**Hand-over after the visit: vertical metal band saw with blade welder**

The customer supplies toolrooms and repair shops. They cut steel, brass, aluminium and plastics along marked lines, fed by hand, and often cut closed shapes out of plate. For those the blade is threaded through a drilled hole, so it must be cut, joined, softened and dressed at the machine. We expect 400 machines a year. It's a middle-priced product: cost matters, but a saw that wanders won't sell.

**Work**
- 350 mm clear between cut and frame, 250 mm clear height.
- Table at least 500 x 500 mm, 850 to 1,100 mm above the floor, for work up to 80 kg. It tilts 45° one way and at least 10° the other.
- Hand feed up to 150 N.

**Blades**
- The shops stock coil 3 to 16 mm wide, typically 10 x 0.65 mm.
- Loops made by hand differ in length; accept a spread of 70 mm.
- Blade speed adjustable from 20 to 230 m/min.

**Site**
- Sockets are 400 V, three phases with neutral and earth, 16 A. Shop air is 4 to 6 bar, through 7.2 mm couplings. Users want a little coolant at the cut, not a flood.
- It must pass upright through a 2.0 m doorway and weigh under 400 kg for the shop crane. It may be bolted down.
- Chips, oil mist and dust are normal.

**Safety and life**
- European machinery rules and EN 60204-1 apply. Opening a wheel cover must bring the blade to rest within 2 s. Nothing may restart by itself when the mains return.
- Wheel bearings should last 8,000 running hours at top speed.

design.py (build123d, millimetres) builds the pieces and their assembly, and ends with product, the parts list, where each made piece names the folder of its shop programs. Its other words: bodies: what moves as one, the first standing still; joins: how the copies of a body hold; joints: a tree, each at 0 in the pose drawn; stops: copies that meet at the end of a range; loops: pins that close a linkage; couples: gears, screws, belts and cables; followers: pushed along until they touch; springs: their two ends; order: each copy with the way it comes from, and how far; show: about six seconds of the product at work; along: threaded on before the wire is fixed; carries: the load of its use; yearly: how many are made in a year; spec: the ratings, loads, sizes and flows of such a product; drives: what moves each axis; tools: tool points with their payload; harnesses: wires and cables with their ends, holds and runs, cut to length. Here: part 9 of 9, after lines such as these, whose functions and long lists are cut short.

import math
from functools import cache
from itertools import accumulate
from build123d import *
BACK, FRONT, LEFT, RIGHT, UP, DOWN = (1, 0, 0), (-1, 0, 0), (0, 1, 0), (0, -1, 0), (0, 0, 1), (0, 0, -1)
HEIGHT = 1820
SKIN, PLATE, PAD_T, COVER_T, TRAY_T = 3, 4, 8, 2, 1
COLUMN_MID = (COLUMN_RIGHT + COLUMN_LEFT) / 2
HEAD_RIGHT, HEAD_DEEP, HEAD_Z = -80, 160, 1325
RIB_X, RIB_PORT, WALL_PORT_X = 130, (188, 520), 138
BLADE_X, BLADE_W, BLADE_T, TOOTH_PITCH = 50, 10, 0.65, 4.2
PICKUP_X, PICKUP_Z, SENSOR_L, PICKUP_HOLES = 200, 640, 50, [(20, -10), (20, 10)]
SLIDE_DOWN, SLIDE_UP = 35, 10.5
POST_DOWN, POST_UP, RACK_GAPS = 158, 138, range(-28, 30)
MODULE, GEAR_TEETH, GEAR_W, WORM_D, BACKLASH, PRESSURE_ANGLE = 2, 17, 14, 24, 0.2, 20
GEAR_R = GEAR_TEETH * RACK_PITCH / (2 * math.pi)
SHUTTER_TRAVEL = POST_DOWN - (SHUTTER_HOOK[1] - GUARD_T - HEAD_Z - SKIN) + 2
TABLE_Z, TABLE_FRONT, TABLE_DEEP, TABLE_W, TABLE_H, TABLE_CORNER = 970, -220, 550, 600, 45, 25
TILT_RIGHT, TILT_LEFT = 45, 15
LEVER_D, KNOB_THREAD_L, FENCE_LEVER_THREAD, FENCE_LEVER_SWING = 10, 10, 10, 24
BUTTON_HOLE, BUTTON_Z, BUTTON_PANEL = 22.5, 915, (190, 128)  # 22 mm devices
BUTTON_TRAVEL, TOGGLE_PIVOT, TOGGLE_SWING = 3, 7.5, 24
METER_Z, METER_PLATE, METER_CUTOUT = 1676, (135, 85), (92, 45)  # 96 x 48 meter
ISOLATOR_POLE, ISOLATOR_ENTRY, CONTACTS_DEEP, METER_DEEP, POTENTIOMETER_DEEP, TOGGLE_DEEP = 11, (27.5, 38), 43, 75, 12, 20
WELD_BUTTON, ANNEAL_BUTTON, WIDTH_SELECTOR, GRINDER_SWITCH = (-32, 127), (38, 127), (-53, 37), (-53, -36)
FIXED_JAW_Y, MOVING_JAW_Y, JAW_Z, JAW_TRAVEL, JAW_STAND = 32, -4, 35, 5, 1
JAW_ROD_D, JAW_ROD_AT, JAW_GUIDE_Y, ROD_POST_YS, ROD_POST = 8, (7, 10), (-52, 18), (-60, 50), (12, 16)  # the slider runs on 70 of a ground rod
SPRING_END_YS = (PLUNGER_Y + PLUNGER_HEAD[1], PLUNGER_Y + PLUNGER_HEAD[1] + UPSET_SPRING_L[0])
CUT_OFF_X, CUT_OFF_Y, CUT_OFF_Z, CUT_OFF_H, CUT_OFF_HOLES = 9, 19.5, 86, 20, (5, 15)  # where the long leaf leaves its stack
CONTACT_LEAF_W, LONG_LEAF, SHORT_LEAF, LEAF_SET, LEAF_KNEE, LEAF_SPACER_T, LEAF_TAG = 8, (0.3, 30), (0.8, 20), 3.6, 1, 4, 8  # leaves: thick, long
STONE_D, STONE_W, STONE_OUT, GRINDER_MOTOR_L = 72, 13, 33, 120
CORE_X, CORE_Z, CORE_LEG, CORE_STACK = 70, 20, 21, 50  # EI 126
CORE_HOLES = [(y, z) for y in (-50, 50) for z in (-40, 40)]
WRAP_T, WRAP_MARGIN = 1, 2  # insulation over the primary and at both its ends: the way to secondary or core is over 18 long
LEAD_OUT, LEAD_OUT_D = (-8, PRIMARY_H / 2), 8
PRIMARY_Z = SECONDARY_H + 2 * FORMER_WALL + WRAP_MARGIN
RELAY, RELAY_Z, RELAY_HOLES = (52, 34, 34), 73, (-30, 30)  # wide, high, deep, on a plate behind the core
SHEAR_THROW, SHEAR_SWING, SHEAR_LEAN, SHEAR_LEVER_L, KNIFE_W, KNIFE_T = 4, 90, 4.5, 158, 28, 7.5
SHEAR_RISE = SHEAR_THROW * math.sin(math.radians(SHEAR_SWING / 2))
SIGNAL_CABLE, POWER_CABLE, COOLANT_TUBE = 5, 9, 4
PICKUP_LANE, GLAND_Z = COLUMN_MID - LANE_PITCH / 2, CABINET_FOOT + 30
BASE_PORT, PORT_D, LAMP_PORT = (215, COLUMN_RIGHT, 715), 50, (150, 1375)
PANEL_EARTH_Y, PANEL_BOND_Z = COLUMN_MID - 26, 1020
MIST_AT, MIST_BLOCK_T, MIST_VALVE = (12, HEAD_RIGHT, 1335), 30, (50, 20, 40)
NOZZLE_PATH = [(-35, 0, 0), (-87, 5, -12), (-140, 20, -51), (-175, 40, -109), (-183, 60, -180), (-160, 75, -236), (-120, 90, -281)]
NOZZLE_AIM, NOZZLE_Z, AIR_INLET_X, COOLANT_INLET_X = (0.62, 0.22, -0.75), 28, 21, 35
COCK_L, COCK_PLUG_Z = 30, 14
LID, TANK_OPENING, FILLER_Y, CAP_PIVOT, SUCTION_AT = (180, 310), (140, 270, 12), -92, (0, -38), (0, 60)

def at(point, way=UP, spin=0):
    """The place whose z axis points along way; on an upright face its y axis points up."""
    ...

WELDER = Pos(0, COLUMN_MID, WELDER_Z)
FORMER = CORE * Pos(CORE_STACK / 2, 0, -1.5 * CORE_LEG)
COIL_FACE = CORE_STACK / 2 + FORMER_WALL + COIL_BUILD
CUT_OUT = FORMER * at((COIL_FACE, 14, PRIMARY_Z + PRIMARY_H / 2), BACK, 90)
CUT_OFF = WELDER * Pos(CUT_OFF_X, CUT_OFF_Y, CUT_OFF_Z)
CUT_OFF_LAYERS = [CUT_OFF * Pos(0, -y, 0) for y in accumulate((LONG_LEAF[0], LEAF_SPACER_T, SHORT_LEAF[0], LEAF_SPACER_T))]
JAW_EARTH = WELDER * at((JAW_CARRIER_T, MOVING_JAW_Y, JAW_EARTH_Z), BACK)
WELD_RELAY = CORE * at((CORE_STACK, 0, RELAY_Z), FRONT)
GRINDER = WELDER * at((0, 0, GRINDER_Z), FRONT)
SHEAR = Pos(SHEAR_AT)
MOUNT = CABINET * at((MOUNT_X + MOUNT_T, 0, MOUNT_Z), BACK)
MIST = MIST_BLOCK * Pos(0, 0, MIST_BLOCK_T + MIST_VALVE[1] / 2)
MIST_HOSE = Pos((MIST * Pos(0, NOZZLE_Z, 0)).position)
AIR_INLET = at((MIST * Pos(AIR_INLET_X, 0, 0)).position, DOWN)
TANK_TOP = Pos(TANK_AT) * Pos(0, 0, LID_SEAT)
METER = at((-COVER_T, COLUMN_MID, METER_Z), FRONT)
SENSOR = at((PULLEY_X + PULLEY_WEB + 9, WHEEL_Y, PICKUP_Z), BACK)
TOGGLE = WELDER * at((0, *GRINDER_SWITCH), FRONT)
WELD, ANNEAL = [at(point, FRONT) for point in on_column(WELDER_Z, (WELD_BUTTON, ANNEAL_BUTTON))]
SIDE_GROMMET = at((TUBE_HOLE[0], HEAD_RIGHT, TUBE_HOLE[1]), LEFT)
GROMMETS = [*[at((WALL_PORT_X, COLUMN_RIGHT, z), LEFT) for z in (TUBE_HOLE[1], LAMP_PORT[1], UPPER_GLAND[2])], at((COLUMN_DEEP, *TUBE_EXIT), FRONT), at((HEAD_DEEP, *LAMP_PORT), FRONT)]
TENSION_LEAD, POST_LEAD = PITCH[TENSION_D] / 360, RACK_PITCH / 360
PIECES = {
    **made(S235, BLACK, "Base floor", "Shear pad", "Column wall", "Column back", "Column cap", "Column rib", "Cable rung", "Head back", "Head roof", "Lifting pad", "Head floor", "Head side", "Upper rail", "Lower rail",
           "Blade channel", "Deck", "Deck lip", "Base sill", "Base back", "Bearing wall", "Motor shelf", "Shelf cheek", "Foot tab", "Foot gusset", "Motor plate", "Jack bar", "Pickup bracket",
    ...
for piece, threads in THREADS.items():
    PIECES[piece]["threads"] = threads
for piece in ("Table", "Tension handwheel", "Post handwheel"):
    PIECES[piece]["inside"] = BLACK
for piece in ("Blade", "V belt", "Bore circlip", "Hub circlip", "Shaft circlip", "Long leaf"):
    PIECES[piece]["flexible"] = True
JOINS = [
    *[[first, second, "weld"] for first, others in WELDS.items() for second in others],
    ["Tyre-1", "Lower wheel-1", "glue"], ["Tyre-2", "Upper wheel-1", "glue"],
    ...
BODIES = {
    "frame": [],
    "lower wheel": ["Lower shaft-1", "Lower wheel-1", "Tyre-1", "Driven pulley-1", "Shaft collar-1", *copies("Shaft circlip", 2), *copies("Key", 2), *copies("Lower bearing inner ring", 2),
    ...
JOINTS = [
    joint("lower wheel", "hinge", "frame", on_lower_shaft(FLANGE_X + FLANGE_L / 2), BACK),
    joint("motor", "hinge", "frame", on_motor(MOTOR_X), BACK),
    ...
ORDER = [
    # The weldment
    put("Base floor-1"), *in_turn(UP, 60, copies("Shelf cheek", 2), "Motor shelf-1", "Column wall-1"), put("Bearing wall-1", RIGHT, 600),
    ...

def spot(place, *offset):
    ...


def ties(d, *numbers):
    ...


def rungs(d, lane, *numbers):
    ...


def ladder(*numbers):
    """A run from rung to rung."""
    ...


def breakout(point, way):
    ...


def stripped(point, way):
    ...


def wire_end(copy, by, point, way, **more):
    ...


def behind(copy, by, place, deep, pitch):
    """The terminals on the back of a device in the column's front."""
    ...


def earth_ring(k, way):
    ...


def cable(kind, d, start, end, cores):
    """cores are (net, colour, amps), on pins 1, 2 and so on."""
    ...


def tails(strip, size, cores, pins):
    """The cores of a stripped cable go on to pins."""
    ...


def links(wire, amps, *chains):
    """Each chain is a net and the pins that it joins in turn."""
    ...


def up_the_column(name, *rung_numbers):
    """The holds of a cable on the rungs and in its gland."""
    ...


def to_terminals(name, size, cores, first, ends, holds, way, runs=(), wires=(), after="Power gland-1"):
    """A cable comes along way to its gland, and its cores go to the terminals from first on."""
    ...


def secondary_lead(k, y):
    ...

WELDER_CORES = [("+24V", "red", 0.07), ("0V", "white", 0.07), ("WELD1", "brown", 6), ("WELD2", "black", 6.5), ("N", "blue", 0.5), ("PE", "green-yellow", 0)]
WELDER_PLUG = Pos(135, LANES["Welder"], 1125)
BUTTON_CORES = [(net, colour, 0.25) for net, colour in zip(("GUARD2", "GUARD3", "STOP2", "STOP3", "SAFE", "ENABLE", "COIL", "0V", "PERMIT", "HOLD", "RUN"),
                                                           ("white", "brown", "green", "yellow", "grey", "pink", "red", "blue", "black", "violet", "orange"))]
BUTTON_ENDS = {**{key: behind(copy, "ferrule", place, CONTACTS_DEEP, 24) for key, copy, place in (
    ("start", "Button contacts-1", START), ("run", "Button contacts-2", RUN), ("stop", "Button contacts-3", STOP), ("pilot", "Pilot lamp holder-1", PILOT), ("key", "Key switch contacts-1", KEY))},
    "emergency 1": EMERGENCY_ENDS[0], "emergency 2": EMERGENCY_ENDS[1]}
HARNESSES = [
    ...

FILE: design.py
    {"name": "Pickup", "after": "Power gland-1",
     "ends": {"pickup": wire_end("Speed pickup-1", "lead", spot(SENSOR, 0, 0, SENSOR_L), BACK), "meter": behind("Speed meter-1", "ferrule", METER, METER_DEEP, 5)},
     "holds": {**ties(SIGNAL_CABLE, 13), **rungs(SIGNAL_CABLE, PICKUP_LANE, 1, 2, 3, 4, 5)},
     "runs": [["pickup", 215, [265, 235, 680], "tie 13", 325, spot(Pos(BASE_PORT), -10, 0, 8), [200, 525, 745], *ladder(1, 2, 3, 4, 5), 300, [170, COLUMN_MID, METER_Z + 65], "meter"]],
     "cables": [cable(0.34, SIGNAL_CABLE, "meter", "pickup", [("SENSOR+", "brown", 0.02), ("SENSOR-", "blue", 0.02), ("PULSE", "black", 0.01)])]},
    to_terminals("Buttons", 0.5, BUTTON_CORES, 13, {"panel": stripped((135, COLUMN_MID + 10, BUTTON_Z + 10), FRONT), **BUTTON_ENDS},
                 {"fan": breakout((115, COLUMN_MID + 10, BUTTON_Z + 10), FRONT), **up_the_column("Buttons", 2)},
                 ["panel", 160, "rung 2", 150], [["panel", 20, "fan"], *[["fan", long, key] for key, long in zip(BUTTON_ENDS, (150, 135, 145, 160, 155, 170, 170))]],
                 [*tails("panel", 0.5, BUTTON_CORES, ["emergency 1.1", "emergency 1.2", "emergency 2.1", "emergency 2.2", "key.1", "start.1", "start.2", "pilot.2", "stop.1", "stop.2", "run.2"]),
                  *links("0.5 mm2 blue", 0.25, ("ENABLE", "key.2", "start.1"), ("COIL", "start.2", "pilot.1"), ("HOLD", "stop.2", "run.1"))]),
    {"name": "Panel bond", "after": "Earth nut-9", "ends": {"column": earth_ring(9, DOWN), "panel": earth_ring(6, UP)}, "runs": [["column", 190, [70, PANEL_EARTH_Y, 975], "panel"]],
     "wires": [["PE", "column.1", "panel.1", "2.5 mm2 flex green-yellow"]]},
    to_terminals("Welder", 1, WELDER_CORES, 24,  # its loop lets the welder come out of its window, where the plug is undone
                 {"tail": stripped(spot(WELDER_PLUG, 0, 0, -45), UP), "socket": {"by": "Mini-Fit 2x3", "at": spot(WELDER_PLUG, 0, 0, 0), "out": list(DOWN), "row": list(LEFT), "mates": "Welder module.plug"}},
                 up_the_column("Welder", 2), ["tail", 360, [125, 650, 950], [160, 650, 900], [195, 635, 950], "rung 2", 150], [["tail", 34, "socket"]],
                 tails("tail", 1, WELDER_CORES, [f"socket.{pin}" for pin in range(1, 7)])),
    {"name": "Welder module", "after": "Core screw-1",
     "ends": {"plug": {"by": "Mini-Fit 2x3", "at": spot(WELDER_PLUG, 0, 0, 0), "out": list(UP), "row": list(LEFT), "mates": "Welder.socket"},
              "earth": earth_ring(3, LEFT), "jaw": wire_end("Jaw earth screw-1", "ring M4", JAW_EARTH.position, UP, row=list(BACK)), "toggle": behind("Toggle switch-1", "solder", TOGGLE, TOGGLE_DEEP, 10),
              "weld": behind("Button contacts-4", "ferrule", WELD, CONTACTS_DEEP, 24), "anneal": behind("Button contacts-5", "ferrule", ANNEAL, CONTACTS_DEEP, 24),
              "long leaf": wire_end("Long leaf-1", "solder", spot(CUT_OFF, 0, 0, CUT_OFF_H + LEAF_TAG), UP),
              "short leaf": wire_end("Short leaf-1", "solder", spot(CUT_OFF_LAYERS[2], 0, 0, CUT_OFF_H + LEAF_TAG), UP),
              **{key: wire_end("Weld relay-1", "ferrule", spot(WELD_RELAY, hand * RELAY[0] / 4, RELAY[1] / 2, RELAY[2] / 2), UP, row=list(LEFT), pitch=10) for key, hand in (("relay", 1), ("relay coil", -1))},
              "coil": wire_end("Primary coil-1", "lead", spot(FORMER * Pos(0, 0, PRIMARY_Z), COIL_FACE - WRAP_T, *LEAD_OUT), BACK), "cutout": wire_end("Thermal cutout-1", "lead", spot(CUT_OUT, 0, 0, 4), BACK),
              "grinder": wire_end("Grinder motor-1", "lead", spot(GRINDER, -25, 0, -GRINDER_MOTOR_L), BACK)},
     "holds": {"rear": breakout(spot(WELDER_PLUG, 15, 0, 55), UP), "low": breakout(spot(WELDER, 75, -42, -48), FRONT), "top": breakout(spot(WELDER, 68, -15, 102), UP),
               **{f"pillar {k}": {"tie": f"Core pillar-{k}", "at": spot(WELDER, 46, y, CORE_Z + z + math.copysign(10, z)), "along": list(FRONT)} for k, (y, z) in enumerate(CORE_HOLES[:2], 1)}},
     "runs": [["plug", 46, "rear"], ["rear", 150, "coil"], ["rear", 140, "cutout"], ["rear", 85, "grinder"], ["rear", 160, spot(WELDER, 140, 0, -45), "low"], ["low", 59, "toggle"],
              ["low", 40, "pillar 1", 124, spot(WELDER, 29, -38, -15), spot(WELDER, 29, -38, 55), "pillar 2", 68, "top"],
              ["top", 90, "earth"], ["top", 85, "jaw"], ["top", 50, "weld"], ["top", 75, "anneal"], ["top", 90, "long leaf"], ["top", 90, "short leaf"], ["top", 65, "relay"], ["top", 80, "relay coil"]],
     "wires": [*links("0.5 mm2 600 V blue", 0.07, ("+24V", "plug.1", "weld.1"), ("FLASH", "weld.2", "short leaf.1"), ("PULL", "long leaf.1", "relay coil.1"), ("0V", "relay coil.2", "plug.2")),
               *links("1 mm2 black", 6, ("WELD1", "plug.3", "cutout.1"), ("PRIMARY", "cutout.2", "coil.1"), ("WELD2", "plug.4", "relay.1", "anneal.1"), ("TAP", "relay.2", "coil.2"), ("ANNEAL", "anneal.2", "coil.3")),
               *links("1 mm2 black", 0.5, ("WELD2", "anneal.1", "toggle.1"), ("GRIND", "toggle.2", "grinder.1")), *links("1 mm2 blue", 0.5, ("N", "plug.5", "grinder.2")),
               *links("1 mm2 flex green-yellow", 0, ("PE", "plug.6", "earth.1", "grinder.3"), ("PE", "earth.1", "jaw.1"))]},
    secondary_lead(1, 24), secondary_lead(2, MOVING_JAW_Y + JAW_TRAVEL / 2),
    {"name": "Door bond", "ends": {"plate": earth_ring(4, DOWN), "door": earth_ring(5, UP)}, "runs": [["plate", 285, spot(MOUNT, 124, 255, 45), spot(MOUNT, 95, 290, 120), "door"]],
     "wires": [["PE", "plate.1", "door.1", "2.5 mm2 flex green-yellow"]]},
    {"name": "Cabinet bond", "after": "Power gland-1", "ends": {"plate": earth_ring(7, DOWN), "box": earth_ring(8, UP)}, "runs": [["plate", 97, spot(MOUNT, -122, -185, 16), "box"]],
     "wires": [["PE", "plate.1", "box.1", "2.5 mm2 flex green-yellow"]]},
    {"name": "Coolant tube", "after": "@tank",
     "ends": {"valve": wire_end("Mist valve-1", "fitting", spot(MIST, COOLANT_INLET_X, MIST_VALVE[2] + 10, 0), UP), "tank": wire_end("Suction pipe-1", "fitting", spot(TANK_TOP, *SUCTION_AT, COVER_T + 8), UP)},
     "holds": ties(COOLANT_TUBE, 3, 4, 5, 8),
     "runs": [["valve", 185, [65, -120, 1402], [115, -118, 1360], [140, -102, 1345], spot(SIDE_GROMMET, 0, 0, 0), "tie 3", 186, "tie 4", 186, "tie 5", 600, spot(GROMMETS[0], 0, 0, 0), [RIB_PORT[0] - 15, RIB_PORT[1], HEAD_Z],
               [180, 670, 1280], "tie 8", 310, spot(GROMMETS[3], 0, 0, 0), [350, 686, 980], "tank"]],
     "cables": [{"kind": "white PU hose 4x2.5", "d": COOLANT_TUBE, "from": "valve", "to": "tank"}]},
]

product = {
    "name": "Vertical metal band saw with blade welder",
    "yearly": 400,
    "pieces": PIECES,
    "bodies": BODIES,
    "joins": JOINS,
    "joints": JOINTS,
    "stops": [
        {"joint": "tension slide", "at": -SLIDE_DOWN, "between": ["Tension slide-1", "Slide frame-1"]},
        {"joint": "tension slide", "at": SLIDE_UP, "between": ["Tension slide-1", "Slide frame-1"]},
        {"joint": "guide post", "at": -POST_DOWN, "between": ["Post stop screw-1", "Post housing-1"]},
        {"joint": "guide post", "at": POST_UP, "between": ["Right blade guard-1", "Post housing-1"]},
        {"joint": "guard shutter", "at": 0, "between": ["Guard shutter-1", "Shutter screw-2"]},
        {"joint": "guard shutter", "at": SHUTTER_TRAVEL, "between": ["Guard shutter-1", "Shutter screw-1"]},
        {"joint": "table", "at": -TILT_LEFT, "between": ["Trunnion-1", "Clamp bolt-1"]},
        {"joint": "table", "at": TILT_RIGHT, "between": ["Trunnion-1", "Clamp bolt-1"]},
        {"joint": "shear knife", "at": 0, "between": ["Upper knife-1", "Shear cap-1"]},
        {"joint": "shear knife", "at": 2 * SHEAR_RISE, "between": ["Upper knife-1", "Shear cap-1"]},
        *[{"joint": "shear lever", "at": end, "between": ["Shear stop pin-1", "Shear cap-1"]} for end in (0, SHEAR_SWING)],
        {"joint": "moving jaw", "at": 0, "between": ["Jaw slider-1", "Welder plate-1"]},
        {"joint": "moving jaw", "at": JAW_TRAVEL, "between": ["Jaw slider-1", "Welder plate-1"]},
    ],
    "loops": [{"type": "slot", "between": ["shear knife", "shear lever"], "at": list((SHEAR * Pos(-SHEAR_RISE, -KNIFE_T / 2, SHEAR_RISE)).position), "axis": list(RIGHT), "along": list(BACK)}],
    "couples": [
        {"follows": "motor", "drive": "lower wheel", "between": ["Motor pulley-1", "Driven pulley-1"], "belt": "V belt-1"},
        {"follows": "upper wheel", "drive": "lower wheel", "between": ["Tyre-2", "Tyre-1"], "belt": "Blade-1"},
        {"follows": "tension slide", "drive": "tension screw", "ratio": TENSION_LEAD, "between": ["Tension slide-1", "Tension screw-1"]},
        {"follows": "post gear", "drive": "post handwheel", "ratio": 1 / GEAR_TEETH, "between": ["Post gear-1", "Worm-1"]},
        {"follows": "guide post", "drive": "post gear", "ratio": math.radians(GEAR_R), "between": ["Guide post-1", "Post gear-1"]},
    ],
    "followers": [
        {"joint": "fence leaf", "between": ["Pressure leaf-1", "Fence cam-1"], "toward": 1},
        {"joint": "guard shutter", "between": ["Guard shutter-1", "Head floor-1"], "toward": -1},
        *[{"joint": f"{side} clamp", "between": [f"Clamping block-{k}", f"Clamp eccentric-{k}"], "toward": -1} for k, side in ((1, "left"), (2, "right"))],
        {"joint": "moving jaw", "between": ["Jaw slider-1", "Upset eccentric-1"], "toward": 1},
        {"joint": "upset plunger", "between": ["Upset plunger-1", "Upset eccentric-1"], "toward": -1},
        {"joint": "cut-off", "between": ["Long leaf-1", "Pusher cap-1"], "toward": -1},
    ],
    "springs": [{"copy": "Upset spring-1", **{end: [body, spot(WELDER, JAW_ROD_AT[0], y, WIDTH_SELECTOR[1])] for end, body, y in zip(("from", "to"), ("upset plunger", "moving jaw"), SPRING_END_YS)}}],
    "drives": [
        # 10.1 N m through 7 : 1 belts pull the blade with 330 N; the inverter runs from 3 to 50 Hz, and 1194 degrees a second are 260 m/min
        {"joint": "lower wheel", "by": ["Motor housing-1", "Motor shaft-1"], "rated": 68, "peak": 102, "speed": 1194, "brake": False},
        {"joint": "grinder", "by": ["Grinder motor-1", "Grinder shaft-1"], "rated": 0.3, "peak": 0.6, "speed": 16800, "brake": False},
    ],
    # It stands by itself, but is held down by four M12 floor anchors at work: loaded and with open doors it would tip at 8 degrees
    "tools": [{"on": "Table-1", "at": [BLADE_X, 30, TABLE_Z], "payload_kg": 100}],
    "carries": [{"on": ["Table-1"], "newtons": 1000}],
    # Mains 400 V, 3 phases and neutral, 10 A: 16 A inlet, 4-pole isolator, terminals 30 to 34, in 5 x 1.5; the earth goes to the frame first
    # The latching contactor feeds saw, welder and grinder, so that none of them starts by itself when a stop is reset or the mains return
    # Motor 400 V, 3.5 A: breaker C10, inverter with braking resistor, in screened 4 x 1.5
    # Welder 400 V, 6 A: breaker C10, thermal cut-out, coil, and back through the weld relay or the anneal button; the secondary is earthed at the moving jaw
    # Grinder 230 V, 0.5 A: from the welder's breaker through the toggle switch to neutral
    # Control 24 V, 2.5 A, behind breaker C6: each of the safety relay's two channels runs through both door switches and the emergency stop
    # The relay compares them, and pulls in only while the contactor's mirror contact shows it open; its first contact feeds the key and the first green button, which latches the contactor and lights the pilot lamp
    # Its second contact lies in series with the stop button at the inverter's three-wire input: it brakes the wheels in 1 s, fed by their own energy; after 1.5 s the delayed contacts open both safe-torque-off inputs
    # The second green button starts the inverter, and the potentiometer works its 0 to 10 V input
    # 24 V also feeds the safety relay (0.17 A), the lamp (0.25 A), the fan (0.17 A), the meter with its pickup (0.13 A), and the weld relay through weld button and leaf contacts (0.07 A)
    "harnesses": HARNESSES,
    "order": ORDER,
    "show": [
        {"move": {"post lock": 180, "table clamp": 90, "fence lever": FENCE_LEVER_SWING, "upper door knob": 180, "lower door knob": 180, "isolator": 90}, "seconds": 0.3},
        {"move": {"upper door": 100, "lower door": 100, "tension screw": -720, "shear lever": SHEAR_SWING, "left clamp lever": 50, "right clamp lever": 50}, "seconds": 0.8},
        {"move": {"tension screw": 0, "shear lever": 0, "width knob": 180, "post handwheel": -100 / POST_LEAD, "fence": 100}, "seconds": 1},
        {"move": {"lower wheel": 540}, "seconds": 1.8, "steady": True},
        {"move": {"upper door": 0, "lower door": 0}, "seconds": 0.7},
        {"move": {"upper door knob": 0, "lower door knob": 0, "table": 30, "key": 90, "start button": BUTTON_TRAVEL, "run button": BUTTON_TRAVEL, "grinder switch": TOGGLE_SWING}, "seconds": 0.9},
        {"move": {"lower wheel": 1080, "grinder": 1440, "speed knob": 90, "start button": 0, "run button": 0}, "seconds": 1, "steady": True},
    ],
    "spec": {
        "size": [None, None, HEIGHT],
        "grams": 310000,
        "volts": 400, "watts": 1500,
        "mates": [["Motor plate-1", "IEC 90L base"], ["Motor pulley-1", "keyed hub 24"], ["Driven pulley-1", "keyed hub 30"], ["Lower wheel-1", "keyed hub 30"], ["Button panel-1", "22 hole"],
                  ["Lower shaft-1", "keyed shaft 30"], ["Bearing flange-1", "housing seat 6206"], ["Air cock-1", "G1/8 port"]],
        "work": [{"drive": "tension screw", "by": "hand", "out": "tension slide", "travel": SLIDE_DOWN + SLIDE_UP, "newtons": 2600},
                 {"drive": "post handwheel", "by": "hand", "out": "guide post", "travel": POST_DOWN + POST_UP, "newtons": 50}],
        "loads": [{"on": "Upper axle-1", "newtons": 2600, "way": list(DOWN)}, {"joint": "lower wheel", "newton_metres": 68}],
        "flows": [{"of": "air", "bar": 6, "in": spot(AIR_INLET, 0, 0, COCK_L + 28), "out": spot(MIST_HOSE * at(NOZZLE_PATH[-1], NOZZLE_AIM), 2, 0, 12),
                   "open": {"air cock": 0}, "shut": {"air cock": 90}, "bore": 2}],
    },
}
